Hand-over after the visit to the slope-care customer and two of our dealers.

They need a radio-controlled tracked flail mower for road banks, dykes and orchard edges too steep or soft for a ride-on. The operator stands up to 40 m away. We expect to sell 200 a year through dealers at about €32,000, so works cost must stay below €14,000.

What it must do:
- Cut 1 m wide, at 10 to 80 mm, set by radio. Dense scrub takes 111 N m at the rotor.
- Work on slopes to 30 degrees in any direction: 2 km/h uphill, 4.5 km/h on the level.
- Be petrol-electric, with the travel drive on 48 V. One fill of petrol must last two hours at full power.
- Press on the ground with less than 20 kPa on average; the banks are wet.
- Weigh no more than 600 kg ready to work, because it shares a 750 kg trailer allowance with the trailer.
- Stay within 2,200 mm long with the head down, 1,400 mm wide and 1,000 mm high.

It works in dust, rain and wet grass, under low branches, and gets hosed down. Thrown stones are the great worry: it has to pass the thrown-object test of EN ISO 4254-12. If the radio link drops or someone presses stop, the machine must hold on the slope and the cutter must be braked.

Dealers have ordinary hand tools and a hoist. They want to change knives, tracks and worn drive parts without taking the cutting head off, and to lift the machine from above.

For our own side: we are a sheet-metal and welding shop with some turning and milling. Special tooling is capped at €40,000 for the whole machine, and we have no balancing machine.

The designer's answer:

**What the bank and the scrub demand**

1. **Climbing force.** I aim at 505 kg, but a sum over the pieces may reach 535 kg, so I size with that. On 30 degrees the slope takes 535 × 9.81 × 0.5 = 2,620 N, and 10% rolling resistance adds 455 N. An eight-tooth sprocket at 60 mm pitch has a 76 mm radius, so each track needs 117 N m. At the full 600 kg it would need 131 N m.

2. **Rotor power.** A 350 mm knife circle at 2,180 rpm gives 40 m/s at the tips; 111 N m there is 25 kW. Two hours on batteries would need 50 kWh, some 330 kg at 150 Wh/kg. An electric rotor at 48 V would draw 520 A. So a 999 cm³, 25 kW V-twin drives the rotor mechanically, and travel, lift and flap are electric. A larger engine would cover belt losses too, but costs mass and money; this one falls about 5 kW short.

**Driving a head that moves**

3. **Belts through the pivot.** One belt from crank to rotor would see its centre distance change by up to 38 mm over the lift. Instead a cross shaft runs inside the head's pivot tube. A 12-rib belt reaches it on the right, and a second one goes to the rotor on the left. Both keep their length through all 44 degrees. Each stage steps from 145 to 187 mm, 1.66:1 together. Twelve ribs at 3 kW carry 36 kW at the crank, but only about 28 at the cross shaft's 2,800 rpm, against 26 needed; shocks from scrub must be reckoned in and may ask for more ribs. Each belt has a sprung idler. The clutch holds 270 N m against the engine's 72, and has a brake.

4. **Lift.** The head weighs about 130 kg. Even with all of it at the rotor's axis, 328 mm from the pivot, it asks 418 N m. A 40 mm cylinder at 100 bar pushes 12.6 kN. Its lever is 117 mm with the head raised and 147 mm lowered, so the weaker end gives 1,470 N m. Each pivot block takes half the push: 6.3 kN on 72 × 35 mm is 2.5 MPa, light for greased iron. A float valve lets the head ride on its skids; a holding valve keeps higher cuts. A burst hose would drop the head on whoever changes its knives, so an M16 screw in the left pivot post locks it. With the head right up, the screw is turned in to its head through an ear on the lift arm, 74 mm from the pivot, and the head is let down on it in float. The 418 N m load it with 5.6 kN, 39 MPa in shear; if the cylinder pulls down as well, it is 19 kN and 135 MPa. Bending across to the arm's middle then governs, at some 450 MPa, so the screw must be grade 8.8. For mowing the screw is tightened on a 30 mm sleeve, which keeps its end 5 mm inside the post, clear of the arm.

**Cutting without throwing stones**

5. **Rotor.** Twenty-nine pairs of knives at 34.5 mm pitch span 966 mm, and the bent blades add 34 mm at each end: about 1,030 mm. The rows hold 10, 10 and 9 pairs. Setting the two tens 126.5 degrees apart balances the nine, and mirroring about the middle removes the couple. Knives are bevelled on both edges, so they can be turned round.

6. **Enclosure.** A folded 3 mm hood stands between 6.35 mm side plates. Forty-two chains hang in front and 42 behind. A rigid front flap would stop stones better but flatten tall scrub, so the flap opens 30 degrees and carries the front chains. Open, it lifts them, and at an 80 mm cut they end 190 mm above the ground even with it shut, so the thrown-object test must be passed both ways; if it isn't, a longer second curtain has to hang farther ahead, out of the knives' reach. Its actuator pulls 1,500 N on at least 58 mm, 87 N m, against roughly 20 N m of flap weight. The front chains reach 142 mm and stay 7 mm outside the knives.

**Standing on wet slopes**

7. **Tracks.** Tracks 180 mm wide on an 850 mm wheelbase press with 17 kPa at 535 kg and 19 kPa at 600 kg. Every axle is held at both ends, by an inner rail and an outer bar. The front axle moves 42 mm back for a change of track. There is no recoil spring, which saves parts but makes stones harder on the track; trials must show whether one is needed.

8. **Track drive.** A 1,200 W motor at 3,000 rpm gives 3.8 N m; 36:1 at 95% makes that 131 N m at 2.4 km/h. A ratio of 33:1 would give only 120 N m, and at 535 kg plus a full tank each track needs 122. The motor holds its power to 6,000 rpm, enough for 4.7 km/h on the level. The sprocket's middle stands 23 mm beyond the shaft's shoulder. At the 196 N m peak its 2.6 kN pull, before the track's own tension is added, bends the 30 mm shaft to 22 MPa and twists it to 37, and the key presses the hub with 13 kN on 3 × 32 mm, 136 MPa, which suits cast steel. Fatigue at the keyway is still to be worked out. Spring brakes fall in when current fails; holding 600 kg takes 3.1 N m at each motor, which their order must state.

9. **Low masses.** With tracks 428 mm from the middle, a 30-degree side slope tips the machine only if its centre of gravity lies above 428/tan 30° = 741 mm. Nose down, the front axle is only 425 mm ahead and the head's weight counts; that limit must be worked out. Engine, gearmotors and batteries sit low in the tub; tank, air cleaner, oil cooler and the top of the cage lie near that height or above it.

**A body this shop can make**

10. **Tub and cage.** A tube frame would need many coped joints and still want panels. A folded 4.76 mm tub, 640 mm wide, is frame and belly pan in one. A cage of 25.4 × 2 mm tube keeps branches off all but the rain cap and beacon, which stand up to 41 mm above it and need a guard. Its arch has two lifting eyes, and the head's side plates have two more.

11. **Tank.** A moulded plastic tank would be lighter, but the tank's body starts 39 mm behind the silencer. I use two drawn steel halves, about 30 litres, behind a heat baffle. How warm the petrol gets there must be measured, also just after a hot stop. A weighted pick-up follows the fuel on slopes.

**Current, signals and stopping**

12. **Supply.** Two drivers at 80 A and the lift at 15 A can ask 175 A for moments; a 150 A generator and a battery good for 100 A share it, and a 125 A fuse limits what lasts. The sealed control box draws out with the rear door, after its plugs are pulled, those on its front through side hatches.

13. **Stop circuit.** Stop button and radio safety relay lie in series. Either one drops the contactor, applies the track brakes, brakes the rotor and cuts ignition. The aerial stands outside the steel, on the console.

14. **Leads.** They run through welded eyes or are tied to them; the one lead to the head crosses near the pivot with slack. The lift hoses stay in the tub.

**Making, 200 a year**

- Sheet and plate, S235: laser-cut, folded, welded, painted. Most screws that end in sheet or plate go into weld nuts. Most bends keep to one radius per thickness; hood and arch take a wider one.
- Cage: bent and coped tube.
- Shafts, hubs and axles: turned from bar or tube.
- Wheel discs, pulleys and sprockets: cast, then machined; both driven pulleys of the rotor drive share one pattern.
- Pivot blocks: milled from cast bar, so no pattern.
- Press tools: for tank and side panels.
- Knives, 42CrMo4: laser-cut, bent, hardened, ground.
- Rotor: spigots centre the weldment; it is straightened, then balanced outside to G16.
- Bought: engine, clutch, generator, gearmotors, hydraulics, tracks, belts, bearings, chain, electrics.

**Assembly**

1. Weld and paint the chassis; fit gearmotors, power pack, bridge and generator.
2. Fit cylinder and engine, then generator belt and clutch.
3. Tighten the locking screw, with its sleeve, in the left pivot post. Build the head aside; clamp it in the pivot blocks and pin the cylinder.
4. Fit cover shell, tensioner, pulley, main belt and cover face.
5. Fit housing, tank, oil cooler and cage.
6. Slide in batteries and control box from behind.
7. Fit sprockets, rails, wheels and tracks; tension them.

For service, the main belt comes off behind the cover's face alone, and the rotor belt behind a case on two bolts.

**Check against the brief**

- Cut 1 m: met, about 1,030 mm. Height 10 to 80 mm: range met, from 5 mm upward, but no sensor reads it, so the operator sets it by eye. From 40 m that won't do; the pivot needs an angle sensor.
- 111 N m at the rotor: missed. With 5% belt loss, rated torque gives 104 N m. The engine's peak gives 114 N m, but only with the tracks drawing almost nothing. The engine must give about 30 kW: 26.7 for rotor and belts, some 3 for the tracks. That adds mass, cost and thirst, and whether it fits under the cage must be checked.
- Climbing 30 degrees at 2 km/h: speed met, 2.4 km/h; pull not shown. At 535 kg plus 22 kg of petrol each track needs 122 N m of the rated 131, but on a guessed rolling resistance; the full 600 kg would take all of it. Long climbs and wet grip are to be tested; stronger motors may be needed. Stability and engine oiling at 30 degrees: to be tested.
- 4.5 km/h on the level: met, 4.7. Travel on 48 V: met.
- Two hours' fuel: about 2.5 hours at 12 litres an hour, but only 2.1 at the 30 kW engine's 14.4; to be tested.
- Ground pressure: met, 18 kPa with a full tank. Mass: met so far, 527 kg intended and 557 kg at worst, both with a full tank; the larger engine, the angle sensor, the guard for rain cap and beacon and any second curtain may add 43 kg at most.
- Size: met, about 1,915 × 1,260 × 900 mm.
- Thrown objects, holding on the slope after a stop, rotor stopping time, dust, rain, hosing down, 40 m radio range: to be tested.
- Lifting from above: two eyes on the arch and two on the head; the strength of eyes and arch bolts is to be worked out, and how it hangs is to be tested.
- Service with the head on: met for knives, tracks, sprockets and the rotor belt; bearings are to be tried. For the main belt, the cover's face must be tilted out past the right track, with 12 mm between its cap and the track once its tabs are free; to be tested. The generator belt is the weak spot: the right track, the main belt, its driven pulley and tensioner, the cover shell and the clutch come off first.
- Works cost and tooling: not costed; both sums are due before release, against €14,000 and €40,000. Folded sheet, few press tools, shared pulleys and bought drives serve them. Outside balancing and hand-brushed edges on large plates count against them.

The model that follows has no larger engine, angle sensor, guard for rain cap and beacon, or second curtain yet. The first three hold up its release; the curtain waits for its test.

design.py (build123d, millimetres) builds the pieces and their assembly, and ends with product, the parts list, where each made piece names the folder of its shop programs. Its other words: bodies: what moves as one, the first standing still; joins: how the copies of a body hold; joints: a tree, each at 0 in the pose drawn; stops: copies that meet at the end of a range; loops: pins that close a linkage; couples: gears, screws, belts and cables; springs: their two ends; cables: drawn only; order: each copy with the way it comes from, and how far; show: about six seconds of the product at work; yearly: how many are made in a year; spec: the ratings, loads, sizes and flows of such a product; drives: what moves each axis; tools: tool points with their payload. Part 1 of 5:

FILE: design.py
"""Radio-controlled tracked flail mower, 1 m, petrol-electric. It drives toward -y, and +x is its left side; the head stands raised."""
import math
from collections import namedtuple

from build123d import *


# Stock sheet and plate, and the inside radius that the brake gives each
FOIL, THIN, SKIN, SHEET, PLATE, HEAVY, THICK, STOUT = 1.21, 1.9, 2.66, 3.04, 4.76, 6.35, 9.53, 12.7
BEND = {THIN: 2.5, SKIN: 3.5, SHEET: 3.5, PLATE: 6, HEAVY: 10}
SIDES = (-1, 1)  # right, left

# Threads: pitch, clearance hole, across flats, height of a bolt's head, height of a nut
PITCH = {3: 0.5, 4: 0.7, 5: 0.8, 6: 1, 8: 1.25, 10: 1.5, 12: 1.75, 16: 2}
CLEAR = {3: 3.4, 4: 4.5, 5: 5.5, 6: 6.6, 8: 9, 10: 11, 12: 13.5}
FLATS = {5: 8, 6: 10, 8: 13, 10: 16, 12: 18, 16: 24}
HEAD = {5: 3.5, 6: 4, 8: 5.3, 10: 6.4, 12: 7.5, 16: 10}
NUT, THIN_NUT = {8: 6.8, 10: 8.4, 12: 10.8, 16: 14.8}, 8
WELD_NUT = {4: (7, 3.5), 5: (9, 4.2), 6: (10, 5), 8: (14, 6.5), 10: (17, 8), 12: (19, 9.5)}  # DIN 928: across flats, height
WASHER_T, SHIM_T = 2.5, 1.6  # ISO 7089 M12 and M8
END_WASHER_D = 42
LEAD_IN, STUD_DEPTH = 0.8, 17  # chamfers; the depth of blind threads in bar
EDGE_BREAK = 0.3  # the cut edges of sheet and plate are chamfered, tumbled or brushed so far before coating; they are drawn square

# The axes, all across the machine: (y, z)
AXLE_Z, WHEEL_Y = 115, (425, -15, -425)
SPROCKET = (345, 246)
CRANK = (5, 342)
GENERATOR = (345, 508)
PIVOT = (-520, 360)
ROTOR = (-842, 420)
FLAP = (-912, 555)
LIFT_RANGE, FLAP_RANGE = 44, 30

# Tracks and wheels
TRACK_X, TRACK_W, TRACK_LINKS, TRACK_PITCH = 428, 180, 39, 60
CARCASS, TREAD, CORD_LINE = 20, 15, 10.9
WHEEL_SINK = 0.5  # the wheels press into the rubber
TREAD_BAR, TREAD_SHOULDER, HORN, HORN_X, TRACK_WINDOW = (32, 14), (30, 8), (36, 14, 24), (13, 36), (34, 24)
WHEEL_D, WHEEL_HALF, DISC_W, DISC_WEB, DISC_RIM, DISC_BOSS = 160, 66, 25, 9, 12, 76
HUB_D, HUB_SEAT, HUB_BORE, PRESS = 66.675, 60, 41.275, 0.06  # the discs' seats are H7/s6
DISC_RING, DISC_GROOVE = (2.3, 1.5, 4), (58.5, 1.6)  # snap ring SW 60: height, thickness and gap; its groove's diameter and width
GROOVE_LAND, RING_RECESS = 3, (66, 4.7)  # the hub beyond the groove; the counterbore in which the ring lies
BEARING_GRIP, BEARING_SLIP = 0.01, 0.01  # the ring that turns under its load is pressed, and the other one slides
WHEEL_BEARING = (20, 47, 14)  # 6204-2RS
AXLE_D, COLLAR_D, COLLAR_L = 25.4, 28, THIN + HEAVY
BAR_X = WHEEL_HALF + COLLAR_L  # from the track's middle to bar and rail
AXLE_HALF, TAP_DEPTH = BAR_X - 0.25, 30
TIE = (25.4, 50.8)  # the bars between rail and outer bar
BAR_H, BAR_NECK, BAR_FLANGE, BAR_SPANS = TIE[1] + 2 * PLATE + SHIM_T, 40, 38, ((75, 330), (-330, -105))
TAKE_UP, LET_OFF = 12, 42  # the front axle's travel, forward and back; let off, it frees 83 of track, and the horns need 72 to pass the wheel
SKI_L, SKI_SOLE, SKI_Z = 120, 50, 60
RAIL_Z = (80, 156)
FORK_H, FORK_BACK, TENSION_BOLT_L = 40, 94, 130
TEETH, SPROCKET_D, TOOTH_TIP, SPROCKET_W, SPROCKET_HUB = 8, 132, 84, 18, (54, 46)
KIDNEY_R, KIDNEY_W, KIDNEY_ARC = 43, 20, 62
SHAFT_D, KEY, KEY_L = 30, (8, 7, 4), 40  # DIN 6885 A 8 x 7, 4 deep in the shaft

# Chassis
TUB_X, TUB_Z, TUB_TOP, TUB_LOW = 320, 150, 350, 218
FLOOR_Z, WALL_X = TUB_Z + PLATE, TUB_X - PLATE
POST_Y, POST, POST_Z, POST_X = -476, (34.925, 44.45), (285, 450), 163
LOCK, LOCK_L, LOCK_DEPTH, LOCK_EAR = (-452, 390), 60, 30, (22, 19)  # the screw that locks the raised head: its length, and its depth in the post for mowing; the radius and hole of the lift arm's ear
NOSE_Y = POST_Y + POST[1]
FLOOR_END, TAIL_Y, TUB_END = 530, 607, 628
BEAM, BEAM_WALL, BEAM_Y = 50.8, 3, (160, -225)
BEAM_Z, BEAM_PLATE, BEAM_BOLTS = TUB_Z - BEAM / 2, (112, 62), (84, 34)
RAIL_X = TRACK_X - BAR_X - THICK
PAD_X, TIE_BOLT_X = RAIL_X + THICK + STOUT, TRACK_X + BAR_X + PLATE - BAR_FLANGE + 12
CHEEK_X, CHEEK_END = 160, -200
NOTCH_Z, NOSE_BEAM_L = 172, 500
TUB_SLOT, TUB_SLOTS = (96, 6), ((469, 318), (459, 265))
BED_Z, BED_X, BED_HALF = 209, (-185, 130), 150
STAY_X, STAY_TOP = (-180, -161), 256
TRAY_Z, TRAY_LIP = 240, 28
TAIL_BAR, TAIL_BAR_D, TAIL_BAR_L, TAIL_BOLTS = (650, 220), 31.75, 960, ((615, 330), (615, 262))

# Track drives, generator and hydraulics
GEARBOX_X, GEARBOX_R, GEARBOX_NOSE, GEARBOX_BOLT_R = 235, 72, 66, 57.5
MOTOR_RISE, MOTOR_D, MOTOR_X = 85, 120, 85
BRIDGE_Z, BRIDGE_W, BRIDGE_BOLT = 400, 172, (74, 352)
GENERATOR_D, GENERATOR_X, GENERATOR_FEET = 156, (-118, 110), ((-85, 75), 86)
PACK_Z, PACK_D, PACK_FEET = 212, 96, ((-20, SPROCKET[0]), (20, SPROCKET[0]))
RAM_BASE, RAM_TIP, RAM_BORE, RAM_ROD, RAM_PIN, RAM_EYE = (-235, 205), (-624, 256), 40, 22, 20, (40, 30)
RAM_L, RAM_STROKE, EAR_X, RAM_PORTS, RAM_PORT_X = math.dist(RAM_BASE, RAM_TIP), 105, 15.4, (52, 198), 34
PIN_L, PIN_THREAD = 50, 22  # ISO 7379

# Engine
CRANK_D, CRANK_KEY, CRANK_END = 28.575, 6.35, -248  # SAE 1-1/8 inch keyed shaft
CASE_X, ENGINE_FEET, FOOT_T = (-125, 135), ((-70, 80), 108), 18
CLEANER, CLEANER_D, CLEANER_Y = (25, 755), 140, (-185, 105)
RAIN_CAP, RAIN_CAP_D, RAIN_CAP_Z = (70, 46), 146, (850, 900)
OIL_CAP = (-154, 25, 680)
SILENCER, SILENCER_D, SILENCER_Y = (-272, 620), 136, (-210, 165)
TAILPIPE, TAILPIPE_D, TAILPIPE_Y = (-266, 584), 60, (-292, -256)
SHIELD_Y, SHIELD_X, SHIELD_PITCH, SHIELD_STEP = (-315, 200), -352, 33, (-215, 618)
SHIELD = [(-192, 712), (-292, 712), (SHIELD_X, 662), (SHIELD_X, 572), (-306, 528), (-236, 528)]
SHIELD_BOLTS, BAFFLE_Y = [(y, 617) for y in (-148, 113)], 193
SHIELD_BOLT_HEAD = (14.2, 1.1, 6.6)  # DIN 6921 M6: the flange's diameter and thickness, and the head's height
GUARD_X, GUARD_REAR, GUARD_BOLTS = (195, 372), -125, ((-150, 300), (-215, 300))
GUARD_MESH = (7, 11)  # hole and pitch
GUARD = [(GUARD_REAR, 803), (-250, 803), (-368, 690), (-360, 580)]
COOLER, COOLER_W, FAN_T = (-220, 670), 140, 38
COOLER_BOLTS = ((-165, 680), (-275, 680))
HANDLE_D, HANDLE_BEND, HANDLE_Y, HANDLE_X, HANDLE_Z = 12.7, 19, -222, (212, 328), 842
COWL, COWL_R, COWL_WRAP, COWL_BOLTS = (-335, 470), 88, 55, ((-385, 334), (-350, 334))
GUARD_STAY_Y, GUARD_STAY_HOLE = -352, 42

# Belt drives: 3,600 rpm at the crank gives 2,180 at the rotor and 4,580 at the generator
Belt = namedtuple("Belt", "ribs pitch width height back depth angle")  # a rib's width and height, the back above the rim, and the groove
WEDGE = Belt(1, 19, 16.3, 13, 0.5, 17.5, 34)  # XPB, for the generator
RIBBED = Belt(12, 3.56, 3.2, 2.4, 2.4, 3.25, 40)  # PK, for the rotor: 3 kW a rib on the small pulleys, and it bends backward round 80
ENGINE_OD, LARGE_OD, SMALL_OD, GENERATOR_OD = 157, 187, 145, 125
PULLEY_W, PULLEY_NOSE, ENGINE_PULLEY_W = 45, 4, 26
PULLEY_HUB, PULLEY_WEB, PULLEY_RIM, KEYWAY_RISE = 52, 12, 7, 3.3
ENGINE_PULLEY_X, RIGHT_PULLEY_X, LEFT_PULLEY_X = -128, -201, 586  # the inner end of each hub
GENERATOR_BELT_X = ENGINE_PULLEY_X - PULLEY_NOSE - ENGINE_PULLEY_W / 2
RIGHT_BELT_X, LEFT_BELT_X = RIGHT_PULLEY_X - PULLEY_NOSE - PULLEY_W / 2, LEFT_PULLEY_X + PULLEY_NOSE + PULLEY_W / 2
PULLEY_L = PULLEY_NOSE + PULLEY_W
IDLER_D, IDLER_W, IDLER_OFFSET = 80, 50, 62
TENSIONER_D, TENSIONER_H, TENSIONER_GRIP, TENSIONER_ARM, PEG_D, PEG_R = 76, 35, 27, 80, 8, 25
RIGHT_TENSIONER, LEFT_TENSIONER, ARM_ANGLES = (-372, 281), (-742, 352), (155, 190)
BELT_GUARD_X, BELT_GUARD_TOP, ROOF = -182, ((125, 502), (305, 586)), (41, 165)
CROSS_BEARING, CROSS_D, SUPPORT_RING, END_FLOAT = (30, 62, 16), 38.1, (62, 50, 3), 0.5  # 6206-2RS C3; DIN 988
PIVOT_TUBE_D, PIVOT_TUBE_BORE = 73.025, 59  # 2-1/2 inch pipe, schedule 80
PIVOT_JOURNAL, PIVOT_JOURNAL_L = 72, 385
BLOCK, BLOCK_BOLTS, BLOCK_BORE = (136, POST_Y - PIVOT[0], POST[0]), 112, PIVOT_JOURNAL + 0.3
CAP_EAR, CAP_CROWN = 14, BLOCK[1]
DOWEL, DOWEL_X, DOWEL_FITS = (5, 16), 43, (4.98, 5.03)  # ISO 2338: tight in the block, free in the cap

# Belt cover on the right, belt case on the left: the circles that their bands wrap
COVER_X, STANDOFF_D = (-283, -182), 15.875
COVER = [(-508, 364, 116), (-290, 424, 200), (5, 345, 104), (-245, 280, 200)]
COVER_TOP, COVER_BOLT, COVER_TOP_BOLTS = 480, (-242, 319), ((-200, -275), (-200, -395))
CAP_D, CAP_H, CAP_T, CAP_R = 124, 25, 1.52, 4.5
CASE = [(*ROTOR, 108), (*PIVOT, 100)]
COVER_TAB, TAB_PLAY = (30, 18), 0.5
COVER_EAR, BACK_X = (136, 343), COVER_X[1] - FOIL
PULLEY_HOOD = [(-97, 250), (-97, 385), (-45, 432), (122, 504)]
CASE_BOLTS = ((-606, 408), (-728, 432))
STANDOFF_L = -COVER_X[0] - THIN - CHEEK_X - HEAVY

# Rear housing and tank
HOUSING_Y, HOUSING_TOP, HOUSING_BOLT = (275, TAIL_Y), 602, (469, 336)
HOUSING_REAR_BOLTS = [(s * 293, 334) for s in SIDES]
DOOR_Y, DOOR_X, DOORWAY_X, DOOR_BOLTS = HOUSING_Y[1] + SKIN, 316, 290, [(s * 303, z) for s in SIDES for z in (380, 575)]
PANEL = [(563, 552, 38), (290, 552, 34), (292, 352, 28), (563, 450, 45)]
PADS = [[(546, 530), (478, 530), (478, 446), (546, 471)], [(460, 530), (394, 530), (394, 416), (460, 440)], [(376, 530), (308, 530), (308, 385), (376, 409)]]
PAD_H, PAD_R, PANEL_SCREWS = 3.5, 17, ((499, 542), (344, 542), (504, 439), (347, 382))
CRADLE_X, CRADLE_TOP, CRADLE_LIP, CRADLE_BOLTS = TUB_X + SKIN, 725, 270, ((327, 588), (538, 588))
TANK, TANK_Y, TANK_CORNER, TANK_EDGE, TANK_RIM, TANK_ROOT = (524, 408, 76), 408, 55, 22, 25, 6  # 30 litres
TANK_BOLTS = [(s * 279, y) for s in SIDES for y in (330, 560)]
FILLER, FILLER_D, OUTLET = (-200, 445), 60, (-170, 425)
WELL_R, WELL_DEPTH, WELL_SLOPE, WELL_BLEND = 56, 6, 20, 30  # the well round the filler, which drains over the tank's edge
PICK_UP, PICK_UP_AT, NIPPLE_H = (22, 40), (160, 300), 14
SEAM_Z = CRADLE_TOP + FOIL
TANK_FLOOR = SEAM_Z - TANK[2] + FOIL

# Arch and cage
ARCH_Y, ARCH_R, ARCH_BOLT, ARCH_EYE, ARCH_SCREW = (217, 272), 8, (245, 328), (312, 735), (245, 693)
ARCH = [(TUB_X + SHEET, 310), (TUB_X + SHEET, 407), (413, 590), (413, 765), (308, 862)]
ARCH_OPENING = [(289, TUB_TOP), (289, 420, 40), (366, 596, 40), (366, 746, 30), (288, 820, 30)]
TUBE_D, TUBE_WALL, TUBE_BEND, COPE_D, COPE_EAR = 25.4, 2, 60, 25.5, 4
CAGE_Z, RAIL_HEIGHT, CAGE_X, HOOP_Y = 846, 618, 398, -103
CAGE_BROW, CAGE_KNEE = (-195, CAGE_Z), (-476, 586)
CAGE_SLOPE = (CAGE_BROW[1] - CAGE_KNEE[1]) / (CAGE_BROW[0] - CAGE_KNEE[0])
CAGE_BOLT_Y, FOOT_Y = -446, (-494, -432)
REAR_TUBE_X, REAR_TUBE_Y, SLAT_Y, SLAT_W = 135, 658, (590, 430), 30
CONSOLE_Y, CONSOLE_X, CONSOLE_BOLT, STOP_AT, KEY_AT, SWITCH_HOLE = (638, 686), 312, (296, 652), (-60, 690), (60, 690), 22.5
BEACON, BEACON_BOLT_X = (60, 34, 20), 38
AERIAL, AERIAL_AT = (34, 30), (0, 660)

# Batteries and control box
BATTERY_Y, BATTERY_H, PACK_X, STARTER_X = (464, 589), 170, (-265, 65), (65, 230)
BATTERY_TOP, BATTERY_PLAY, TERMINAL_INSET, TERMINAL_H = TRAY_Z + BATTERY_H, 0.2, (25, 18), 10
STRAP_W, STRAP_BOLT = 40, 24
BOX_X, BOX_Y, BOX_Z = 250, (455, DOOR_Y), (450, 556)
RIM_X, RIM_Y, OPENING_X, OPENING_Y, LEDGE_X, LEDGE_Y = 286, (441, 609), 245, (459, 595), 272, (452, 602)
LID_X, GASKET, GASKET_SQUEEZE = 268, 2, 0.3
LID_Z = BOX_Z[1] + PLATE + GASKET - GASKET_SQUEEZE
LID_TOP = LID_Z + THIN
BOX_FLOOR = BOX_Z[0] + SKIN
BOX_BOLTS = [(x, 520) for x in (-200, 0, 200)]
LID_SCREWS = [(x, y) for x in (-210, -70, 70, 210) for y in (449, 602)] + [(s * 259, 525) for s in SIDES]
DRIVER_X, DRIVER_Y, DRIVER, DRIVER_POSTS = 192, 538, (96, 112, 58), (32, -28)
DRIVER_AT = [(s * DRIVER_X, DRIVER_Y) for s in SIDES]
CONTACTOR_AT, PRECHARGE_AT, RECEIVER_AT = (-108, 545), (-58, 545), (95, 565)
CONTACTOR_SPAN, PRECHARGE_H, RECEIVER_H, POST_H, BUS_D = 30, 40, 24, 62, 10
BUS_Z, SIGNAL_Z = BOX_FLOOR + POST_H + BUS_D / 2, 484  # where the heavy and the light leads lie
BOARD, BOARD_AT, BOARD_CORNER, BOARD_INSET, BOARD_LIFT = (150, 110, 1.6), (54, 535), 3, 5, 10
BOARD_ROW = (50, 2)  # pitch and place of the middle row of posts, which carries the relays against the engine's shaking
BOARD_HOLES = [(sx * (BOARD[0] / 2 - BOARD_INSET), sy * (BOARD[1] / 2 - BOARD_INSET)) for sx in (-1, 0, 1) for sy in SIDES] + [(u, BOARD_ROW[1]) for u in (-BOARD_ROW[0], 0, BOARD_ROW[0])]
SOCKETS = {**{name: (24 * k - 60, -40) for k, name in enumerate(("clutch", "beacon", "pump", "engine", "actuator", "supply"))},
           "contactor": (-65, -20), "right driver": (-56, 46), "stop": (-38, 30), "key": (-26, 30), "receiver": (41, 30), "left driver": (64, 26)}
SOCKET_AT = {name: (BOARD_AT[0] + u, BOARD_AT[1] + v) for name, (u, v) in SOCKETS.items()}
PORT_D, FEED_PORT_X, LID_PORT = 19, 124, (22, 565)
EYE_H, EYE_R, FUSE_BODY, FUSE_BAR = 20, 15, (13, 35, 22, 16), 2  # cable eyes; terminal fuses
HOLDER, HOLDER_BAR = (20, 100, 28, 30), 4  # the main fuse and the shunt, on the drive battery's posts
CABLE_LUG, SPRING_WASHER, TERMINAL_DEPTH = (14, 2.5, 30), 1.3, 14  # a lug's palm, its thickness, and its length from the eye
SOCKET_IN, SOCKET_NOSE, PLUG_L = 12, (18, 15), 33  # bulkhead connectors
POWER_PORTS = [(x, BUS_Z) for x in (-DRIVER_X - DRIVER_POSTS[0], FEED_PORT_X, DRIVER_X - DRIVER_POSTS[0], DRIVER_X + DRIVER_POSTS[0])]
MOTOR_PORTS, SIGNAL_PORTS = [(s * DRIVER_X, BUS_Z) for s in SIDES], [(x, SIGNAL_Z) for x in (-208, 140, 174)]
FRONT_PORTS = POWER_PORTS + MOTOR_PORTS + SIGNAL_PORTS

# Head
HOOD_X = 531
PLATE_X = HOOD_X + HEAVY
HOOD = [(-727, 207), (-686, 296), (-632, 320), (-618, 519), (-838, 637), (-984, 601)]
HOOD_R, HEAD_EYE, STRIP_AT, STRIP_SCREWS = 8, (-728, 605), 56, (-400, 0, 400)
STRIP_TOP, STRIP_KNEE, SKIRT, SKIRT_ANGLE = 22, -14, 78, 32  # measured from the strip's screws
RUNNER, RUNNER_W = [(-754, 216), (-772, 207, 12), (-891, 236, 220), (-999, 329, 40), (-1098, 508, 30), (-1098, 566)], 30
SKID_BOLTS = ((-774, 232), (-983, 370), (-1078, 534))
ARM_X, ARM_TUBE, ARM_TUBE_D, ARM_TUBE_WALL = POST_X - BLOCK[2] / 2 - 1 - THICK, (-524, 474), 44.45, 5
FLANGE_D, FLANGE_T, FLANGE_SPIGOT, FLANGE_BOLT_R, FLANGE_ANGLE, JOURNAL_D = 145, 9, 100, 60, 80, 40  # UCFC 208
INSERT_X, INSERT_D, INSERT_SCREW_Z, SLOT_ANGLE, SLOT_W = (529.5, 578.7), 54, 41.2, -55, 46
FENDER_ANGLE, FENDER_W, FENDER_BOLT, FENDER_CAP, FENDER_WALL, FENDER_H = 30, 44, 172, 76.2, 3, (29, 60)
ROTOR_D, ROTOR_WALL, ROTOR_HALF, ROTOR_DISC = 114.3, 6.35, 507, 140
SPIGOT_D, SPIGOT_L, STUB_SEAT, STUB_D, WEIGHT_ARC = 101.5, 15, 44, 50.8, 60
STATIONS, STATION_PITCH, FIRST_ROW, KNIFE_PIVOT = 29, 34.5, -25, 88
HALF_ROTOR = ([1, 0, 2] * 5)[:STATIONS // 2]
ROW_OF_STATION = [*HALF_ROTOR, 2, *HALF_ROTOR[::-1]]  # mirrored about the middle, so that no couple shakes the rotor
ROW_SPREAD = 2 * math.degrees(math.acos(ROW_OF_STATION.count(2) / ROW_OF_STATION.count(0) / 2))  # two rows of ten balance the row of nine
ROW_ANGLES = (FIRST_ROW, FIRST_ROW + ROW_SPREAD, FIRST_ROW + ROW_SPREAD / 2 + 180)
KNIFE_FALL = (-90, ROW_ANGLES[1] - 113, -90)
KNIFE_SHANK, KNIFE_W, KNIFE_TIP_W, KNIFE_BLADE, KNIFE_ANGLE, KNIFE_BEND, BEVEL, EDGE_LAND = 42, 32, 44, 50, 35, 14, 30, 0.6
KNIFE_EDGE = [(-12, KNIFE_W / 2), (KNIFE_BLADE, KNIFE_TIP_W / 2)]
KNIFE_BUSH, KNIFE_BUSH_BORE, KNIFE_PLAY, LUG_R = (15.875, 10.8), 10.2, 0.15, 15
FLAP_ARM_X, FLAP_SHEET = PLATE_X + 6.5, ((-978, 614), (-1112, 637.5))
PUSH_BAR_D, PUSH_BARS, CURTAIN_ROD, REAR_ROD = 22.225, ((-1087, 726), (-1112, 653.3)), (-1078, 642), (-736, 217)
FLAP_BUSH, FLAP_SLEEVE, FLAP_PLAY, FLAP_WASHER = (32, 14), (20, 12.5, 41), 1.5, (37, 13, 3)
SPRING_D, SPRING_WIRE, SPRING_COILS, SPRING_FREE = 30, 3.5, 3, 36
SPRING_L = FLAP_SLEEVE[2] - FLAP_PLAY - FLAP_BUSH[1]
FLAP_HEEL, STOP_D, STOP_L, STOP_ANGLE = (-1010, 590, 40), 15.875, 22, -73
STRANDS, STRAND_PITCH, CHAIN_WIRE, CHAIN_PITCH, CHAIN_W, CHAIN_SLOT, FRONT_ROD_L, REAR_ROD_L = 42, 24.8, 5, 28, 19, 7, 1130, 1110
ROD_D, ROD_THREAD, ROD_HOLE, ROD_TABS = 7.938, 22, 8.5, [7 * k * STRAND_PITCH for k in range(-2, 3)]
STRAND_X = [(k - (STRANDS - 1) / 2) * STRAND_PITCH for k in range(STRANDS)]
ACTUATOR_BASE, ACTUATOR_TIP, ACTUATOR_X, ACTUATOR_EYE = (-640, 514), (-917, 619), 562, (24, 16)
ACTUATOR_STROKE, LOST_MOTION = 35, 77
STUD_D, STUD_SPIGOT, STUD_PIN, STUD_GROOVE = 22.225, 16, 11.9, (10, 1.3, 4.5)  # for DIN 6799 10
ACTUATOR_L = math.dist(ACTUATOR_BASE, ACTUATOR_TIP)

X, Y, Z = Vector(1, 0, 0), Vector(0, 1, 0), Vector(0, 0, 1)
LOW, HIGH = (Align.CENTER, Align.CENTER, Align.MIN), (Align.CENTER, Align.CENTER, Align.MAX)


def polar(centre, r, angle):
    """The point (y, z) at r from centre, angle degrees above straight ahead."""
    return centre[0] - r * math.cos(math.radians(angle)), centre[1] + r * math.sin(math.radians(angle))


def across(x):
    """Sketch plane for (y, z); it extrudes toward +x."""
    return Plane.YZ.offset(x)


def athwart(y):
    """Sketch plane for (x, z); it extrudes toward -y."""
    return Plane.XZ.offset(-y)


def facet(a, b, x=0):
    """Sketch plane through the points a and b (y, z): u along x, v from a toward b."""
    return Plane((x, *a), x_dir=X, z_dir=X.cross(Vector(0, *b) - Vector(0, *a)))


def outline(points):
    """A face from its corners (u, v), or (u, v, radius) where a corner is round."""
    corners, ends, edges = [Vector(*p[:2]) for p in points], [], []
    for k, (point, here) in enumerate(zip(points, corners)):
        back, on = (corners[k - 1] - here).normalized(), (corners[(k + 1) % len(points)] - here).normalized()
        r, half = point[2] if len(point) > 2 else 0, math.radians(back.get_angle(on)) / 2
        ends.append((here + back * r / math.tan(half), here + on * r / math.tan(half)))
        if r:
            edges.append(Edge.make_three_point_arc(ends[k][0], here + (back + on).normalized() * (r / math.sin(half) - r), ends[k][1]))
    edges += [Edge.make_line(a[1], b[0]) for a, b in zip(ends, ends[1:] + ends[:1]) if (a[1] - b[0]).length > 1e-6]
    return Face(Wire(edges))


def strip(points, t, r=None):
    """The section of bent sheet: one face runs through points, and the metal lies to their left (t > 0) or right. A third number is that bend's inside radius."""
    corners = [Vector(*p[:2]) for p in points]
    lefts = [Z.cross(b - a).normalized() for a, b in zip(corners, corners[1:])]
    near, far = [], []
    for point, here, a, b in zip(points, corners, lefts[:1] + lefts, lefts + lefts[-1:]):
        turn, there = a.cross(b).Z * t, here + (a + b) * t / (1 + a.dot(b))
        inside = 0 if abs(turn) < 1e-9 else point[2] if len(point) > 2 else r or BEND[abs(t)]
        near.append((here.X, here.Y, inside and inside + abs(t) * (turn > 0)))
        far.append((there.X, there.Y, inside and inside + abs(t) * (turn < 0)))
    return outline(near + far[::-1])


def wrap(circles, grow=0):
    """The line of a belt round circles (u, v, radius), taken anticlockwise; a negative radius is passed on its other side."""
    rounds = [(Vector(u, v), r + grow) for u, v, r in circles]
    runs = [math.atan2((b - a).Y, (b - a).X) + math.asin((ra - rb) / (b - a).length) for (a, ra), (b, rb) in zip(rounds, rounds[1:] + rounds[:1])]
    touch = lambda k, heading: rounds[k][0] + Vector(math.sin(heading), -math.cos(heading)) * rounds[k][1]
    edges = []
    for k, run in enumerate(runs):
        turned = (run - runs[k - 1]) % math.copysign(math.tau, rounds[k][1])
        edges.append(Edge.make_line(touch(k - 1, runs[k - 1]), touch(k, runs[k - 1])))
        edges.append(Edge.make_three_point_arc(touch(k, runs[k - 1]), touch(k, run - turned / 2), touch(k, run)))
    return Wire(edges)


def holes(d, *centres):
    """Round holes in the open sketch."""
    with Locations(*centres):
        Circle(d / 2, mode=Mode.SUBTRACT)


def slots(length, width, angle, *centres):
    """Round-ended slots in the open sketch."""
    with Locations(*centres):
        SlotOverall(length, width, rotation=angle, mode=Mode.SUBTRACT)


def travel_slot(centre, forward, back):
    """The slot in which an M12 bolt at centre can be set forward and back, in the open sketch."""
    slots(CLEAR[12] + forward + back, CLEAR[12], 0, Vector(centre) + X * (back - forward) / 2)


def pierce(plane, d, *centres, depth=10):
    """Round holes in the open part, depth to each side of plane."""
    with Locations(*[plane * Pos(*centre) for centre in centres]):
        Cylinder(d / 2, 2 * depth, mode=Mode.SUBTRACT)


def block(xs, ys, zs, mode=Mode.ADD):
    """A box between these limits in the open part."""
    with Locations((sum(xs) / 2, sum(ys) / 2, sum(zs) / 2)):
        Box(abs(xs[1] - xs[0]), abs(ys[1] - ys[0]), abs(zs[1] - zs[0]), mode=mode)


def rod(d, start, end, mode=Mode.ADD):
    """A cylinder from start to end in the open part."""
    way = Vector(end) - Vector(start)
    with Locations(Plane(start, z_dir=way)):
        Cylinder(d / 2, way.length, align=LOW, mode=mode)


def turned(profile):
    """A piece revolved about z from its half section (r, z)."""
    with BuildPart() as piece:
        with BuildSketch(Plane.XZ):
            add(outline(profile))
        revolve(axis=Axis.Z)
    return piece.part


def ring(outside, bore, length):
    """A plain ring or tube standing on z = 0."""
    with BuildPart() as piece:
        with BuildSketch():
            Circle(outside / 2)
            Circle(bore / 2, mode=Mode.SUBTRACT)
        extrude(amount=length)
    return piece.part


def sleeve(outside, bore, length, edge=0.5):
    """A turned sleeve with its edges broken."""
    r, ri = outside / 2, bore / 2
    return turned([(ri + edge, 0), (r - edge, 0), (r, edge), (r, length - edge), (r - edge, length), (ri + edge, length), (ri, length - edge), (ri, edge)])


def bent_tube(points, d=TUBE_D, wall=TUBE_WALL, radius=TUBE_BEND):
    """A tube, or a rod if wall is 0, bent through points."""
    with BuildPart() as piece:
        with BuildLine():
            FilletPolyline(*points, radius=radius)
        with BuildSketch(Plane(points[0], z_dir=Vector(points[1]) - Vector(points[0]))):
            Circle(d / 2)
            if wall:
                Circle(d / 2 - wall, mode=Mode.SUBTRACT)
        sweep()
    return piece.part


def seat(at, way):
    """The place of a screw, nut or ring at a point, with its z along way."""
    return Plane(at, z_dir=way).location


def axial(x, centre, side):
    """The place of a round piece on a cross axis: its z points to that side, its x (the keyway) up."""
    return Plane((x, *centre), x_dir=Z, z_dir=X * side).location


def radial(x, centre, angle, side=1):
    """The same, with its x turned angle degrees above straight ahead."""
    return Plane((x, *centre), x_dir=Vector(0, *polar((0, 0), 1, angle)), z_dir=X * side).location


def pair(x, t):
    """The places of two flat plates, t thick, whose inner faces stand x from the middle."""
    return [Pos(-x - t, 0, 0), Pos(x, 0, 0)]


def aimed(x, start, end):
    """The place of a ram or link: its z runs from start toward end (y, z), its x along the pins."""
    return Plane((x, *start), x_dir=X, z_dir=Vector(0, *end) - Vector(0, *start)).location


def keyway(bore, width, length):
    """The keyway of a hub on z, toward +x, in the open part."""
    block((0, bore / 2 + KEYWAY_RISE), (-width / 2, width / 2), (-length, length), Mode.SUBTRACT)


def keyseat(d, z, length=KEY_L, width=KEY[0], depth=KEY[2]):
    """The seat for a key in a shaft on z, toward +x, in the open part."""
    with BuildSketch(Plane((d / 2 - depth, 0, z), x_dir=Z, z_dir=X)) as pocket:
        SlotOverall(length, width)
    extrude(pocket.sketch, depth + 1, mode=Mode.SUBTRACT)


# Places that follow from the sizes
GEARBOX_BOLTS = [polar(SPROCKET, GEARBOX_BOLT_R, 45 + 90 * k) for k in range(4)]
RAIL_BOLTS = [(y + sy * BEAM_BOLTS[0] / 2, BEAM_Z + sz * BEAM_BOLTS[1] / 2) for y in BEAM_Y for sy in SIDES for sz in SIDES]
BRIDGE_BOLTS = [(SPROCKET[0] + s * BRIDGE_BOLT[0], BRIDGE_BOLT[1]) for s in SIDES]
ENGINE_BOLTS = [(x, CRANK[0] + s * ENGINE_FEET[1]) for x in ENGINE_FEET[0] for s in SIDES]
GENERATOR_BOLTS = [(x, GENERATOR[0] + s * GENERATOR_FEET[1]) for x in GENERATOR_FEET[0] for s in SIDES]
STRAP_BOLTS = [(x, sum(BATTERY_Y) / 2) for x in (PACK_X[0] - STRAP_BOLT, STARTER_X[1] + STRAP_BOLT)]
FLANGE_BOLTS = [polar(ROTOR, FLANGE_BOLT_R, FLANGE_ANGLE + 90 * k) for k in range(4)]
FENDER_BOLTS = [polar(ROTOR, s * FENDER_BOLT, FENDER_ANGLE) for s in SIDES]
DRIVER_SCREWS = [(x, y + s * (DRIVER[1] / 2 - 6)) for x, y in DRIVER_AT for s in SIDES]
SWITCHGEAR_SCREWS = [(x, y + s * 42) for x, y in (CONTACTOR_AT, PRECHARGE_AT) for s in SIDES]
RECEIVER_SCREWS = [(RECEIVER_AT[0] + s * 44, RECEIVER_AT[1]) for s in SIDES]
BOARD_POSTS = [(BOARD_AT[0] + u, BOARD_AT[1] + v) for u, v in BOARD_HOLES]
KNIFE_STATIONS = [((k - (STATIONS - 1) / 2) * STATION_PITCH, row) for k, row in enumerate(ROW_OF_STATION)]
KNIFE_AXES = [polar(ROTOR, KNIFE_PIVOT, angle) for angle in ROW_ANGLES]
TRACK_LOOP = [(WHEEL_Y[2], AXLE_Z, WHEEL_D / 2), (WHEEL_Y[0], AXLE_Z, WHEEL_D / 2), (*SPROCKET, SPROCKET_D / 2)]
RIGHT_IDLER, LEFT_IDLER = [polar(centre, TENSIONER_ARM, angle) for centre, angle in zip((RIGHT_TENSIONER, LEFT_TENSIONER), ARM_ANGLES)]
MAIN_BELT = [(*PIVOT, LARGE_OD / 2), (*RIGHT_IDLER, -IDLER_D / 2 - RIBBED.back), (*CRANK, SMALL_OD / 2)]
ROTOR_BELT = [(*ROTOR, LARGE_OD / 2), (*LEFT_IDLER, -IDLER_D / 2 - RIBBED.back), (*PIVOT, SMALL_OD / 2)]
GENERATOR_BELT = [(*CRANK, ENGINE_OD / 2), (*GENERATOR, GENERATOR_OD / 2)]
FLAP_STOP = polar(FLAP_HEEL, FLAP_HEEL[2] + STOP_D / 2, STOP_ANGLE)
RAIL_JOINT = Vector(POST_X, CAGE_KNEE[0] + (RAIL_HEIGHT - CAGE_KNEE[1]) / CAGE_SLOPE, RAIL_HEIGHT)
RAIL_CORNER = Vector(CAGE_X, -402, RAIL_HEIGHT)
DOWN_SLOPE = (Vector(0, *CAGE_KNEE) - Vector(0, *CAGE_BROW)).normalized()
FRONT_TUBE = [(0, ARCH_Y[0], CAGE_Z), (0, *CAGE_BROW), (0, *CAGE_KNEE), (0, CAGE_KNEE[0], POST_Z[1] + HEAVY)]
SIDE_RAIL = [(CAGE_X, ARCH_Y[0], 0), (*tuple(RAIL_CORNER)[:2], 0), tuple(RAIL_JOINT + (RAIL_CORNER - RAIL_JOINT).normalized() * COPE_EAR - Z * RAIL_HEIGHT)]
HOOP_SIDE = [(CAGE_X, 0, RAIL_HEIGHT + COPE_EAR), (CAGE_X, 0, 748), (292, 0, CAGE_Z), (POST_X + COPE_EAR, 0, CAGE_Z)]
REAR_TUBE = [(0, ARCH_Y[1], CAGE_Z), (0, REAR_TUBE_Y, CAGE_Z), (0, REAR_TUBE_Y, CRADLE_TOP + SKIN)]
REAR_HALF = [(CAGE_X - 2, ARCH_Y[1], 608), (CAGE_X - 2, 375, 608), (CAGE_X - 2, 490, 634), (CAGE_X - 2, 692, 634)]
CONSOLE_FOOT = REAR_HALF[-1][2] + math.sqrt((TUBE_D / 2) ** 2 - (REAR_HALF[-1][1] - CONSOLE_Y[1]) ** 2)
GUARD_STAY = Plane((POST_X, GUARD_STAY_Y, CAGE_KNEE[1] + (GUARD_STAY_Y - CAGE_KNEE[0]) * CAGE_SLOPE), x_dir=X, z_dir=DOWN_SLOPE)
GUARD_STAY_BOLT = tuple(GUARD_STAY.from_local_coords((0, -GUARD_STAY_HOLE, 0)))[1:]
REAR_RAIL = REAR_HALF + [(-x, y, z) for x, y, z in REAR_HALF[::-1]]
HANDLE = [(HANDLE_X[0], HANDLE_Y, GUARD[0][1]), (HANDLE_X[0], HANDLE_Y, HANDLE_Z), (HANDLE_X[1], HANDLE_Y, HANDLE_Z), (HANDLE_X[1], HANDLE_Y, GUARD[0][1])]


# ---------------------------------------------------------------- standard parts
def make_bolt(d, length):
    """ISO 4017."""
    with BuildPart() as bolt:
        with BuildSketch():
            RegularPolygon(FLATS[d] / 2, 6, major_radius=False)
        extrude(amount=HEAD[d])
        Cylinder(d / 2, length, align=HIGH)
    return bolt.part


def make_shield_bolt():
    """DIN 6921 M6 x 12; the serrations under its flange lock it on the hot silencer, and are drawn smooth"""
    flange, rim, head = SHIELD_BOLT_HEAD
    with BuildPart() as bolt:
        with BuildSketch():
            RegularPolygon(FLATS[6] / 2, 6, major_radius=False)
        extrude(amount=head)
        Cylinder(flange / 2, rim, align=LOW)
        Cylinder(6 / 2, 12, align=HIGH)
    return bolt.part


def make_socket_screw(d, length):
    """ISO 4762."""
    with BuildPart() as screw:
        Cylinder(0.75 * d, d, align=LOW)
        Cylinder(d / 2, length, align=HIGH)
        with BuildSketch(Plane.XY.offset(d)):
            RegularPolygon((d - 2) / 2, 6, major_radius=False)
        extrude(amount=-d / 2, mode=Mode.SUBTRACT)
    return screw.part


def make_button_screw(d, length):
    """ISO 7380."""
    return turned([(0, -length), (d / 2, -length), (d / 2, 0), (0.95 * d, 0), (0.95 * d, 0.1 * d), (0.6 * d, 0.55 * d, 0.5 * d), (0, 0.55 * d)])


def make_set_screw(d, length):
    """ISO 4026."""
    with BuildPart() as screw:
        Cylinder(d / 2, length, align=HIGH)
        with BuildSketch():
            RegularPolygon(d / 4, 6, major_radius=False)
        extrude(amount=-3, mode=Mode.SUBTRACT)
    return screw.part


def make_nut(d, nylon=True):
    """ISO 7040, or the thin ISO 4035."""
    with BuildPart() as nut:
        with BuildSketch():
            RegularPolygon(FLATS[d] / 2, 6, major_radius=False)
        extrude(amount=NUT[d] if nylon else THIN_NUT)
        if nylon:
            Cylinder(0.45 * FLATS[d], NUT[d] + 0.3 * d, align=LOW)
        Cylinder(d / 2, 4 * d, mode=Mode.SUBTRACT)
    return nut.part


def make_weld_nut(d):
    """DIN 928."""
    flats, height = WELD_NUT[d]
    with BuildPart() as nut:
        with BuildSketch():
            RectangleRounded(flats, flats, flats / 10)
            Circle(d / 2, mode=Mode.SUBTRACT)
        extrude(amount=height)
    return nut.part


def make_shoulder_screw():
    """ISO 7379, 20 x 50 with an M16 thread."""
    with BuildPart() as screw:
        add(turned([(0, -PIN_L - PIN_THREAD), (8, -PIN_L - PIN_THREAD), (8, -PIN_L), (RAM_PIN / 2, -PIN_L), (RAM_PIN / 2, 0), (15, 0), (15, 14), (0, 14)]))
        with BuildSketch(Plane.XY.offset(14)):
            RegularPolygon(5, 6, major_radius=False)
        extrude(amount=-9, mode=Mode.SUBTRACT)
    return screw.part


def make_bearing_ring(size, outer):
    """One ring of a sealed deep-groove ball bearing; the outer one carries the seals and the balls, which run in the inner one's groove."""
    bore, outside, width = size
    r, back = (bore + 0.32 * (outside - bore)) / 2 + 0.1 * outer, (outside if outer else bore) / 2
    race = [(r, 0), (r, 0.3 * width + 0.1 * outer), (r - 1.5, 0.3 * width + 0.1 * outer)]
    return turned([(back, 0), *race, *[(radius, width - z) for radius, z in race[::-1]], (back, width)])


def make_key(width=KEY[0], height=KEY[1], length=KEY_L):
    """DIN 6885 A, lying along z with its underside on x = 0."""
    with BuildPart() as key:
        with BuildSketch(Plane((0, 0, 0), x_dir=Z, z_dir=X)):
            SlotOverall(length, width)
        extrude(amount=height)
    return key.part


def make_dowel():
    """ISO 2338."""
    r, length = DOWEL[0] / 2, DOWEL[1]
    return turned([(0, 0), (r - 0.5, 0), (r, 0.5), (r, length - 0.5), (r - 0.5, length), (0, length)])


def make_e_clip():
    """DIN 6799, for a groove of 10."""
    with BuildPart() as clip:
        with BuildSketch():
            Circle(STUD_GROOVE[0])
            Circle(STUD_GROOVE[0] / 2, mode=Mode.SUBTRACT)
            with Locations((STUD_GROOVE[0], 0)):
                Rectangle(2 * STUD_GROOVE[0], 8.4, mode=Mode.SUBTRACT)
        extrude(amount=1.2)
    return clip.part


def make_grease_nipple():
    """DIN 71412 A, M6."""
    return turned([(0, -5), (3, -5), (3, 0), (4, 0), (4, 3), (2.2, 4), (2.2, 6), (3.25, 7.5), (2, 10), (0, 10)])


def make_end_washer():
    """Keeps a keyed hub on its shaft; the bolt goes in with thread locker."""
    return ring(END_WASHER_D, 13, PLATE)


# ---------------------------------------------------------------- chassis
def make_tub():
    """Floor and both walls; the right wall steps down under the belt cover."""
    front = NOSE_Y - PLATE
    with BuildPart() as tub:
        with BuildSketch(athwart(TUB_END)):
            add(strip([(-TUB_X, TUB_TOP), (-TUB_X, TUB_Z), (TUB_X, TUB_Z), (TUB_X, TUB_TOP)], PLATE))
        extrude(amount=TUB_END - front)
        with BuildSketch(across(0)):
            add(outline([(FLOOR_END, TUB_Z - 1), (TUB_END + 1, TUB_Z - 1), (TUB_END + 1, 243), (FLOOR_END, 166)]))
        extrude(amount=TUB_X, both=True, mode=Mode.SUBTRACT)
        with BuildSketch(across(-TUB_X)):
            add(outline([(front, TUB_LOW), (140, TUB_LOW, 20), (195, TUB_TOP), (front, TUB_TOP)]))
        extrude(amount=PLATE, mode=Mode.SUBTRACT)
        for side in SIDES:
            wall = across(side * TUB_X)
            pierce(wall, GEARBOX_NOSE + 0.5, SPROCKET)
            pierce(wall, CLEAR[10], *GEARBOX_BOLTS)
            pierce(wall, CLEAR[10], ARCH_BOLT)
            pierce(wall, CLEAR[8], HOUSING_BOLT, *TAIL_BOLTS)
            with BuildSketch(wall):
                with Locations(*TUB_SLOTS):
                    SlotOverall(*TUB_SLOT)
            extrude(amount=-side * PLATE, mode=Mode.SUBTRACT)
        pierce(across(TUB_X), CLEAR[8], *GUARD_BOLTS)
        pierce(across(TUB_X), CLEAR[6], *COWL_BOLTS)
        pierce(Plane.XY.offset(TUB_Z), CLEAR[10], *PACK_FEET)
        pierce(Plane.XY.offset(TUB_Z), 80, (0, CRANK[0]))  # under the engine's drain plug
        pierce(Plane.XY.offset(TUB_Z), 30, *ENGINE_BOLTS)  # for a socket wrench
    return tub.part


def make_nose():
    with BuildPart() as nose:
        with BuildSketch(athwart(NOSE_Y)):
            half = [(WALL_X - 7, FLOOR_Z), (WALL_X, FLOOR_Z + 7), (WALL_X, TUB_LOW), (181, TUB_LOW, 5), (178, POST_Z[0]), (60, POST_Z[0], 8), (40, NOTCH_Z, 15)]
            add(outline(half + [(-p[0], *p[1:]) for p in half[::-1]]))  # notched for the lift cylinder
        extrude(amount=PLATE)
    return nose.part


def make_tail():
    """The slit under it drains the tub."""
    with BuildPart() as tail:
        with BuildSketch(across(0)):
            add(strip([(FLOOR_END, 168), (TAIL_Y, 228), (TAIL_Y, TUB_TOP)], SHEET))
        extrude(amount=WALL_X, both=True)
        pierce(athwart(TAIL_Y), CLEAR[8], *HOUSING_REAR_BOLTS)
    return tail.part


def box_beam(length):
    with BuildPart() as beam:
        with BuildSketch(Plane.YZ):
            RectangleRounded(BEAM, BEAM, 2 * BEAM_WALL)
            RectangleRounded(BEAM - 2 * BEAM_WALL, BEAM - 2 * BEAM_WALL, BEAM_WALL, mode=Mode.SUBTRACT)
        extrude(amount=length / 2, both=True)
    return beam.part


def make_cross_beam():
    return box_beam(2 * (RAIL_X - STOUT))


def make_nose_beam():
    """Bridges the nose's notch, and carries the cheeks' load out to the walls."""
    return box_beam(NOSE_BEAM_L)


def make_beam_plate():
    with BuildPart() as plate:
        with BuildSketch(Plane.YZ):
            RectangleRounded(*BEAM_PLATE, 6)
            with GridLocations(*BEAM_BOLTS, 2, 2):
                Circle(5, mode=Mode.SUBTRACT)
            Circle(7, mode=Mode.SUBTRACT)  # vents the beam
        extrude(amount=STOUT)
    return plate.part


def make_right_cheek():
    """Carries the pivot post, the tensioner and, on its flange, the belt cover."""
    top = COVER_TOP - THIN
    with BuildPart() as cheek:
        with BuildSketch(athwart(CHEEK_END)):
            add(strip([(-CHEEK_X, FLOOR_Z), (-CHEEK_X, top), (-CHEEK_X - 58, top)], HEAVY))
        extrude(amount=CHEEK_END - NOSE_Y)
        with BuildSketch(across(-CHEEK_X)):
            add(outline([(CHEEK_END, 420), (CHEEK_END, top), (-255, top), (-255, 440)]))
            add(outline([(NOSE_Y, 440), (-415, 450), (-415, top), (NOSE_Y, top)]))
        extrude(amount=-60, mode=Mode.SUBTRACT)
        pierce(across(-CHEEK_X), CLEAR[12], RIGHT_TENSIONER)
        pierce(across(-CHEEK_X), PEG_D + 0.5, polar(RIGHT_TENSIONER, -PEG_R, ARM_ANGLES[0]))
        pierce(across(-CHEEK_X), CLEAR[6], *COWL_BOLTS)
        pierce(Plane.XY.offset(top), CLEAR[8], *COVER_TOP_BOLTS)
    return cheek.part


def make_left_cheek():
    with BuildPart() as cheek:
        with BuildSketch(across(CHEEK_X)):
            add(outline([(NOSE_Y, FLOOR_Z), (CHEEK_END, FLOOR_Z), (CHEEK_END, 230, 10), (-350, 378, 10), (NOSE_Y, 378)]))
            holes(60, (-330, 240))
        extrude(amount=HEAVY)
    return cheek.part


def make_pivot_post():
    """Takes the pivot block on its front and the cage's foot on its top."""
    with BuildPart() as post:
        block((-POST[0] / 2, POST[0] / 2), (POST_Y, NOSE_Y), POST_Z)
        pierce(athwart(POST_Y), 12, *[(0, PIVOT[1] + s * BLOCK_BOLTS / 2) for s in SIDES], depth=POST[1])
        pierce(Plane.XY.offset(POST_Z[1]), 10, (0, CAGE_BOLT_Y), depth=STUD_DEPTH)
        pierce(across(0), 16, LOCK, depth=POST[0])  # tapped for the locking screw, which only the left post has
    return post.part


def make_lock_sleeve():
    """Under the locking screw's head, it keeps the screw out of the lift arm for mowing."""
    return sleeve(24, 16.5, LOCK_L - LOCK_DEPTH)


def make_engine_bed():
    with BuildPart() as bed:
        with BuildSketch(across(BED_X[0])):
            add(strip([(CRANK[0] + BED_HALF, FLOOR_Z), (CRANK[0] + BED_HALF, BED_Z), (CRANK[0] - BED_HALF, BED_Z), (CRANK[0] - BED_HALF, FLOOR_Z)], HEAVY))
        extrude(amount=BED_X[1] - BED_X[0])
        with BuildSketch(Plane.XY.offset(BED_Z)):
            with Locations((0, CRANK[0])):
                RectangleRounded(180, 150, 25)  # for the oil drain
        extrude(amount=-HEAVY, mode=Mode.SUBTRACT)
        pierce(Plane.XY.offset(BED_Z), CLEAR[10], *ENGINE_BOLTS)
    return bed.part


def make_clutch_stay():
    with BuildPart() as stay:
        with BuildSketch(athwart(CRANK[0] + HEAVY / 2)):
            add(outline([(STAY_X[0], BED_Z), (STAY_X[1], BED_Z), (STAY_X[1], STAY_TOP, 6), (STAY_X[0], STAY_TOP, 3)]))
        extrude(amount=HEAVY)
    return stay.part


def make_base_ear():
    """Holds the lift cylinder on the floor."""
    with BuildPart() as ear:
        with BuildSketch(Plane.YZ):
            y, z = RAM_BASE
            add(outline([(y - 32, FLOOR_Z), (y + 78, FLOOR_Z), (y + 18, z + 30, 24), (y - 32, z + 30, 24)]))
            holes(RAM_PIN + 0.4, RAM_BASE)
        extrude(amount=THICK)
    return ear.part


def make_battery_tray():
    front, rear = BATTERY_Y[0] - BATTERY_PLAY, BATTERY_Y[1] + BATTERY_PLAY
    with BuildPart() as tray:
        with BuildSketch(across(0)):
            add(strip([(front, TRAY_Z + TRAY_LIP), (front, TRAY_Z), (rear, TRAY_Z), (rear, TRAY_Z + TRAY_LIP)], -SHEET))
        extrude(amount=WALL_X, both=True)
        pierce(Plane.XY.offset(TRAY_Z), CLEAR[6], *STRAP_BOLTS)
    return tray.part


def make_standoff():
    with BuildPart() as standoff:
        Cylinder(STANDOFF_D / 2, STANDOFF_L, align=LOW)
        pierce(Plane.XY.offset(STANDOFF_L), 8, (0, 0), depth=STUD_DEPTH)
    return standoff.part


def make_tail_bracket():
    with BuildPart() as bracket:
        with BuildSketch(Plane.YZ):
            add(outline([(600, 346, 6), (634, 346, 6), (637, 264, 25), (678, 232, 14), (668, 194, 14), (630, 198, 14), (600, 226, 10)]))
            holes(TAIL_BAR_D + 0.4, TAIL_BAR)
            holes(CLEAR[8], *TAIL_BOLTS)
        extrude(amount=PLATE)
    return bracket.part


def make_tail_bar():
    return ring(TAIL_BAR_D, TAIL_BAR_D - 2 * TUBE_WALL, TAIL_BAR_L)


# ---------------------------------------------------------------- undercarriage
def make_track_rail():
    with BuildPart() as rail:
        with BuildSketch(Plane.YZ):
            rear, front = WHEEL_Y[0] + 32, WHEEL_Y[2] - 36
            add(outline([(front, AXLE_Z - 25, 18), (-300, RAIL_Z[0], 50), (300, RAIL_Z[0], 50), (rear, AXLE_Z - 25, 18), (rear, AXLE_Z + 25, 18), (230, RAIL_Z[1], 50), (-300, RAIL_Z[1], 50), (front, AXLE_Z + 25, 18)]))
            holes(CLEAR[12], *[(y, AXLE_Z) for y in WHEEL_Y[:2]])
            travel_slot((WHEEL_Y[2], AXLE_Z), TAKE_UP, LET_OFF)
            holes(CLEAR[10], *RAIL_BOLTS)
        extrude(amount=THICK)
    return rail.part


def make_rail_pad():
    """A tie's foot: its bolts clamp the rail to a cross beam."""
    with BuildPart() as pad:
        with BuildSketch(Plane.YZ):
            with Locations((0, -6)):
                RectangleRounded(BEAM_BOLTS[0] + 28, BEAM_BOLTS[1] + 38, 5)
            with GridLocations(*BEAM_BOLTS, 2, 2):
                Circle(CLEAR[10] / 2, mode=Mode.SUBTRACT)
        extrude(amount=STOUT)
    return pad.part

def make_outer_bar():
    """Flanged between the wheels; the same piece, turned over, serves both sides."""
    with BuildPart() as bar:
        with BuildSketch(Plane.YZ):
            SlotCenterToCenter(WHEEL_Y[0] - WHEEL_Y[2], BAR_NECK)
            with Locations((WHEEL_Y[1], 0), (WHEEL_Y[2], 0)):
                Circle(27)
            holes(CLEAR[12], *[(y, 0) for y in WHEEL_Y[:2]])
            travel_slot((WHEEL_Y[2], 0), TAKE_UP, 4)  # this bolt comes out for a change of track
        extrude(amount=PLATE)
        for start, end in BAR_SPANS:
            with BuildSketch(athwart(end)):
                add(strip([(PLATE - BAR_FLANGE, -BAR_H / 2), (PLATE, -BAR_H / 2), (PLATE, BAR_H / 2), (PLATE - BAR_FLANGE, BAR_H / 2)], PLATE))
            extrude(amount=end - start)
        with BuildSketch():
            tip, edge, front = -BEND[PLATE], PLATE - BAR_FLANGE, BAR_SPANS[1][0]
            wheel = WHEEL_Y[2] + LET_OFF + WHEEL_D / 2
            add(outline([(tip, front), (tip, wheel), (edge, wheel + 15), (edge, front)]))  # room for the front wheel when it is let off
        extrude(amount=BAR_H, both=True, mode=Mode.SUBTRACT)
        pierce(Plane.XY, CLEAR[8], *[(TIE_BOLT_X - TRACK_X - BAR_X, y) for y in BEAM_Y], depth=BAR_H)
    return bar.part


def make_rear_tie():
    """Carries the outer bar, so that every axle is held at both ends. x = 0 is the pad's face."""
    with BuildPart() as tie:
        block((0, TRACK_X + BAR_X - BEND[PLATE] - 1 - PAD_X), (-TIE[0] / 2, TIE[0] / 2), (-TIE[1] / 2, TIE[1] / 2))
        for side in SIDES:
            pierce(Plane.XY.offset(side * TIE[1] / 2), 8, (TIE_BOLT_X - PAD_X, 0), depth=STUD_DEPTH)
    return tie.part


def make_front_tie():
    """Tapped for the screw that tensions the track."""
    with BuildPart() as tie:
        add(make_rear_tie())
        pierce(Plane.XZ, 16, (TRACK_X - PAD_X, SHIM_T / 2), depth=TIE[0])
    return tie.part


def make_track_ski():
    """Welded under a tie, between the rows of horns: a track that a stone lifts slides on it, and its horns stay 5 below the tie."""
    top = AXLE_Z - SHIM_T / 2 - TIE[1] / 2
    with BuildPart() as ski:
        with BuildSketch(Plane.YZ):
            half = [(SKI_SOLE / 2, SKI_Z, 40), (SKI_L / 2, top - 9, 4), (SKI_L / 2, top)]
            add(outline(half + [(-p[0], *p[1:]) for p in half[::-1]]))
        extrude(amount=THICK / 2, both=True)
    return ski.part


def make_tension_fork():
    """Its notches push the front axle forward."""
    with BuildPart() as fork:
        with BuildSketch():
            add(strip([(BAR_X, -16), (BAR_X, FORK_BACK), (-BAR_X, FORK_BACK), (-BAR_X, -16)], HEAVY))
        extrude(amount=FORK_H / 2, both=True)
        with BuildSketch(Plane.YZ):
            with Locations((-15, 0)):
                SlotCenterToCenter(30, WHEEL_BEARING[0] + 0.3)
        extrude(amount=BAR_X, both=True, mode=Mode.SUBTRACT)
    return fork.part


def make_fork_back():
    """Stiffens the fork where the screw pushes."""
    with BuildPart() as back:
        with BuildSketch(Plane.XZ):
            RectangleRounded(2 * (BAR_X - BEND[HEAVY] - HEAVY), FORK_H, 3)
        extrude(amount=-THICK)
    return back.part


def make_axle():
    r, width = (WHEEL_BEARING[0] - BEARING_SLIP) / 2, WHEEL_BEARING[2]
    half = [(0, AXLE_HALF - TAP_DEPTH), (6, AXLE_HALF - TAP_DEPTH), (6, AXLE_HALF), (r - LEAD_IN, AXLE_HALF), (r, AXLE_HALF - LEAD_IN), (r, WHEEL_HALF - width), (AXLE_D / 2, WHEEL_HALF - width)]
    return turned(half + [(radius, -z) for radius, z in half[::-1]])


def make_wheel_hub():
    """The discs grip only inboard of the bearings, so that their press doesn't close the bearings' seats."""
    _, outside, width = WHEEL_BEARING
    r, pilot, seat_r, floor = (HUB_SEAT + PRESS) / 2, HUB_SEAT / 2 - BEARING_SLIP, (outside - BEARING_GRIP) / 2, WHEEL_HALF - width
    root, flank = DISC_GROOVE[0] / 2, WHEEL_HALF - GROOVE_LAND
    groove = [(pilot, flank), (root, flank), (root, flank - DISC_GROOVE[1]), (pilot, flank - DISC_GROOVE[1])]
    half = [(HUB_BORE / 2, floor), (seat_r, floor), (seat_r, WHEEL_HALF - LEAD_IN), (seat_r + LEAD_IN, WHEEL_HALF), (pilot - LEAD_IN, WHEEL_HALF), (pilot, WHEEL_HALF - LEAD_IN),
            *groove, (pilot, floor), (r, floor - 1), (r, WHEEL_HALF - DISC_W), (HUB_D / 2, WHEEL_HALF - DISC_W)]
    return turned(half + [(r, -z) for r, z in half[::-1]])


DISH = [(WHEEL_D / 2 - DISC_RIM, DISC_W), (WHEEL_D / 2 - DISC_RIM - 3, DISC_WEB, 5), (DISC_BOSS / 2 + 3, DISC_WEB, 5), (DISC_BOSS / 2, DISC_W)]


def make_wheel_disc():
    r, bore, recess, floor = WHEEL_D / 2, HUB_SEAT / 2, RING_RECESS[0] / 2, DISC_W - RING_RECESS[1]
    return turned([(bore + LEAD_IN, 0), (r - 1.5, 0), (r, 1.5), (r, DISC_W - 1.5), (r - 1.5, DISC_W), *DISH, (recess, DISC_W), (recess, floor), (bore, floor), (bore, LEAD_IN)])


def make_disc_ring():
    """Keeps a disc on its hub when the track's horns push it outward."""
    (height, thickness, gap), root = DISC_RING, DISC_GROOVE[0] / 2
    with BuildPart() as clip:
        with BuildSketch():
            Circle(root + height)
            Circle(root, mode=Mode.SUBTRACT)
            with Locations((root, 0)):
                Rectangle(root, gap, mode=Mode.SUBTRACT)
        extrude(amount=thickness)
    return clip.part


def make_axle_collar():
    return sleeve(COLLAR_D, WHEEL_BEARING[0] + 0.2, COLLAR_L)


def make_axle_shim():
    return ring(COLLAR_D, WHEEL_BEARING[0] + 0.3, THIN)


def sprocket_casting(hub_length=SPROCKET_HUB[1]):
    with BuildPart() as casting:
        with BuildSketch():
            Circle(SPROCKET_D / 2)
            with PolarLocations(0, TEETH):
                add(outline([(SPROCKET_D / 2 - 4, -15), (TOOTH_TIP, -6, 4), (TOOTH_TIP, 6, 4), (SPROCKET_D / 2 - 4, 15)]))
            for k in range(3):
                SlotArc(Edge.make_circle(KIDNEY_R, start_angle=120 * k - KIDNEY_ARC / 2, end_angle=120 * k + KIDNEY_ARC / 2), KIDNEY_W, mode=Mode.SUBTRACT)
        extrude(amount=SPROCKET_W / 2, both=True)
        Cylinder(SPROCKET_HUB[0] / 2, hub_length)
        fillet([e for e in casting.edges().filter_by(GeomType.CIRCLE) if abs(e.radius - SPROCKET_HUB[0] / 2) < 0.01 and abs(e.center().Z) < SPROCKET_W], 3)
    return casting.part


def make_sprocket():
    with BuildPart() as sprocket:
        add(sprocket_casting())
        Cylinder(SHAFT_D / 2, SPROCKET_HUB[1], mode=Mode.SUBTRACT)
        keyway(SHAFT_D, KEY[0], SPROCKET_HUB[1])
    return sprocket.part
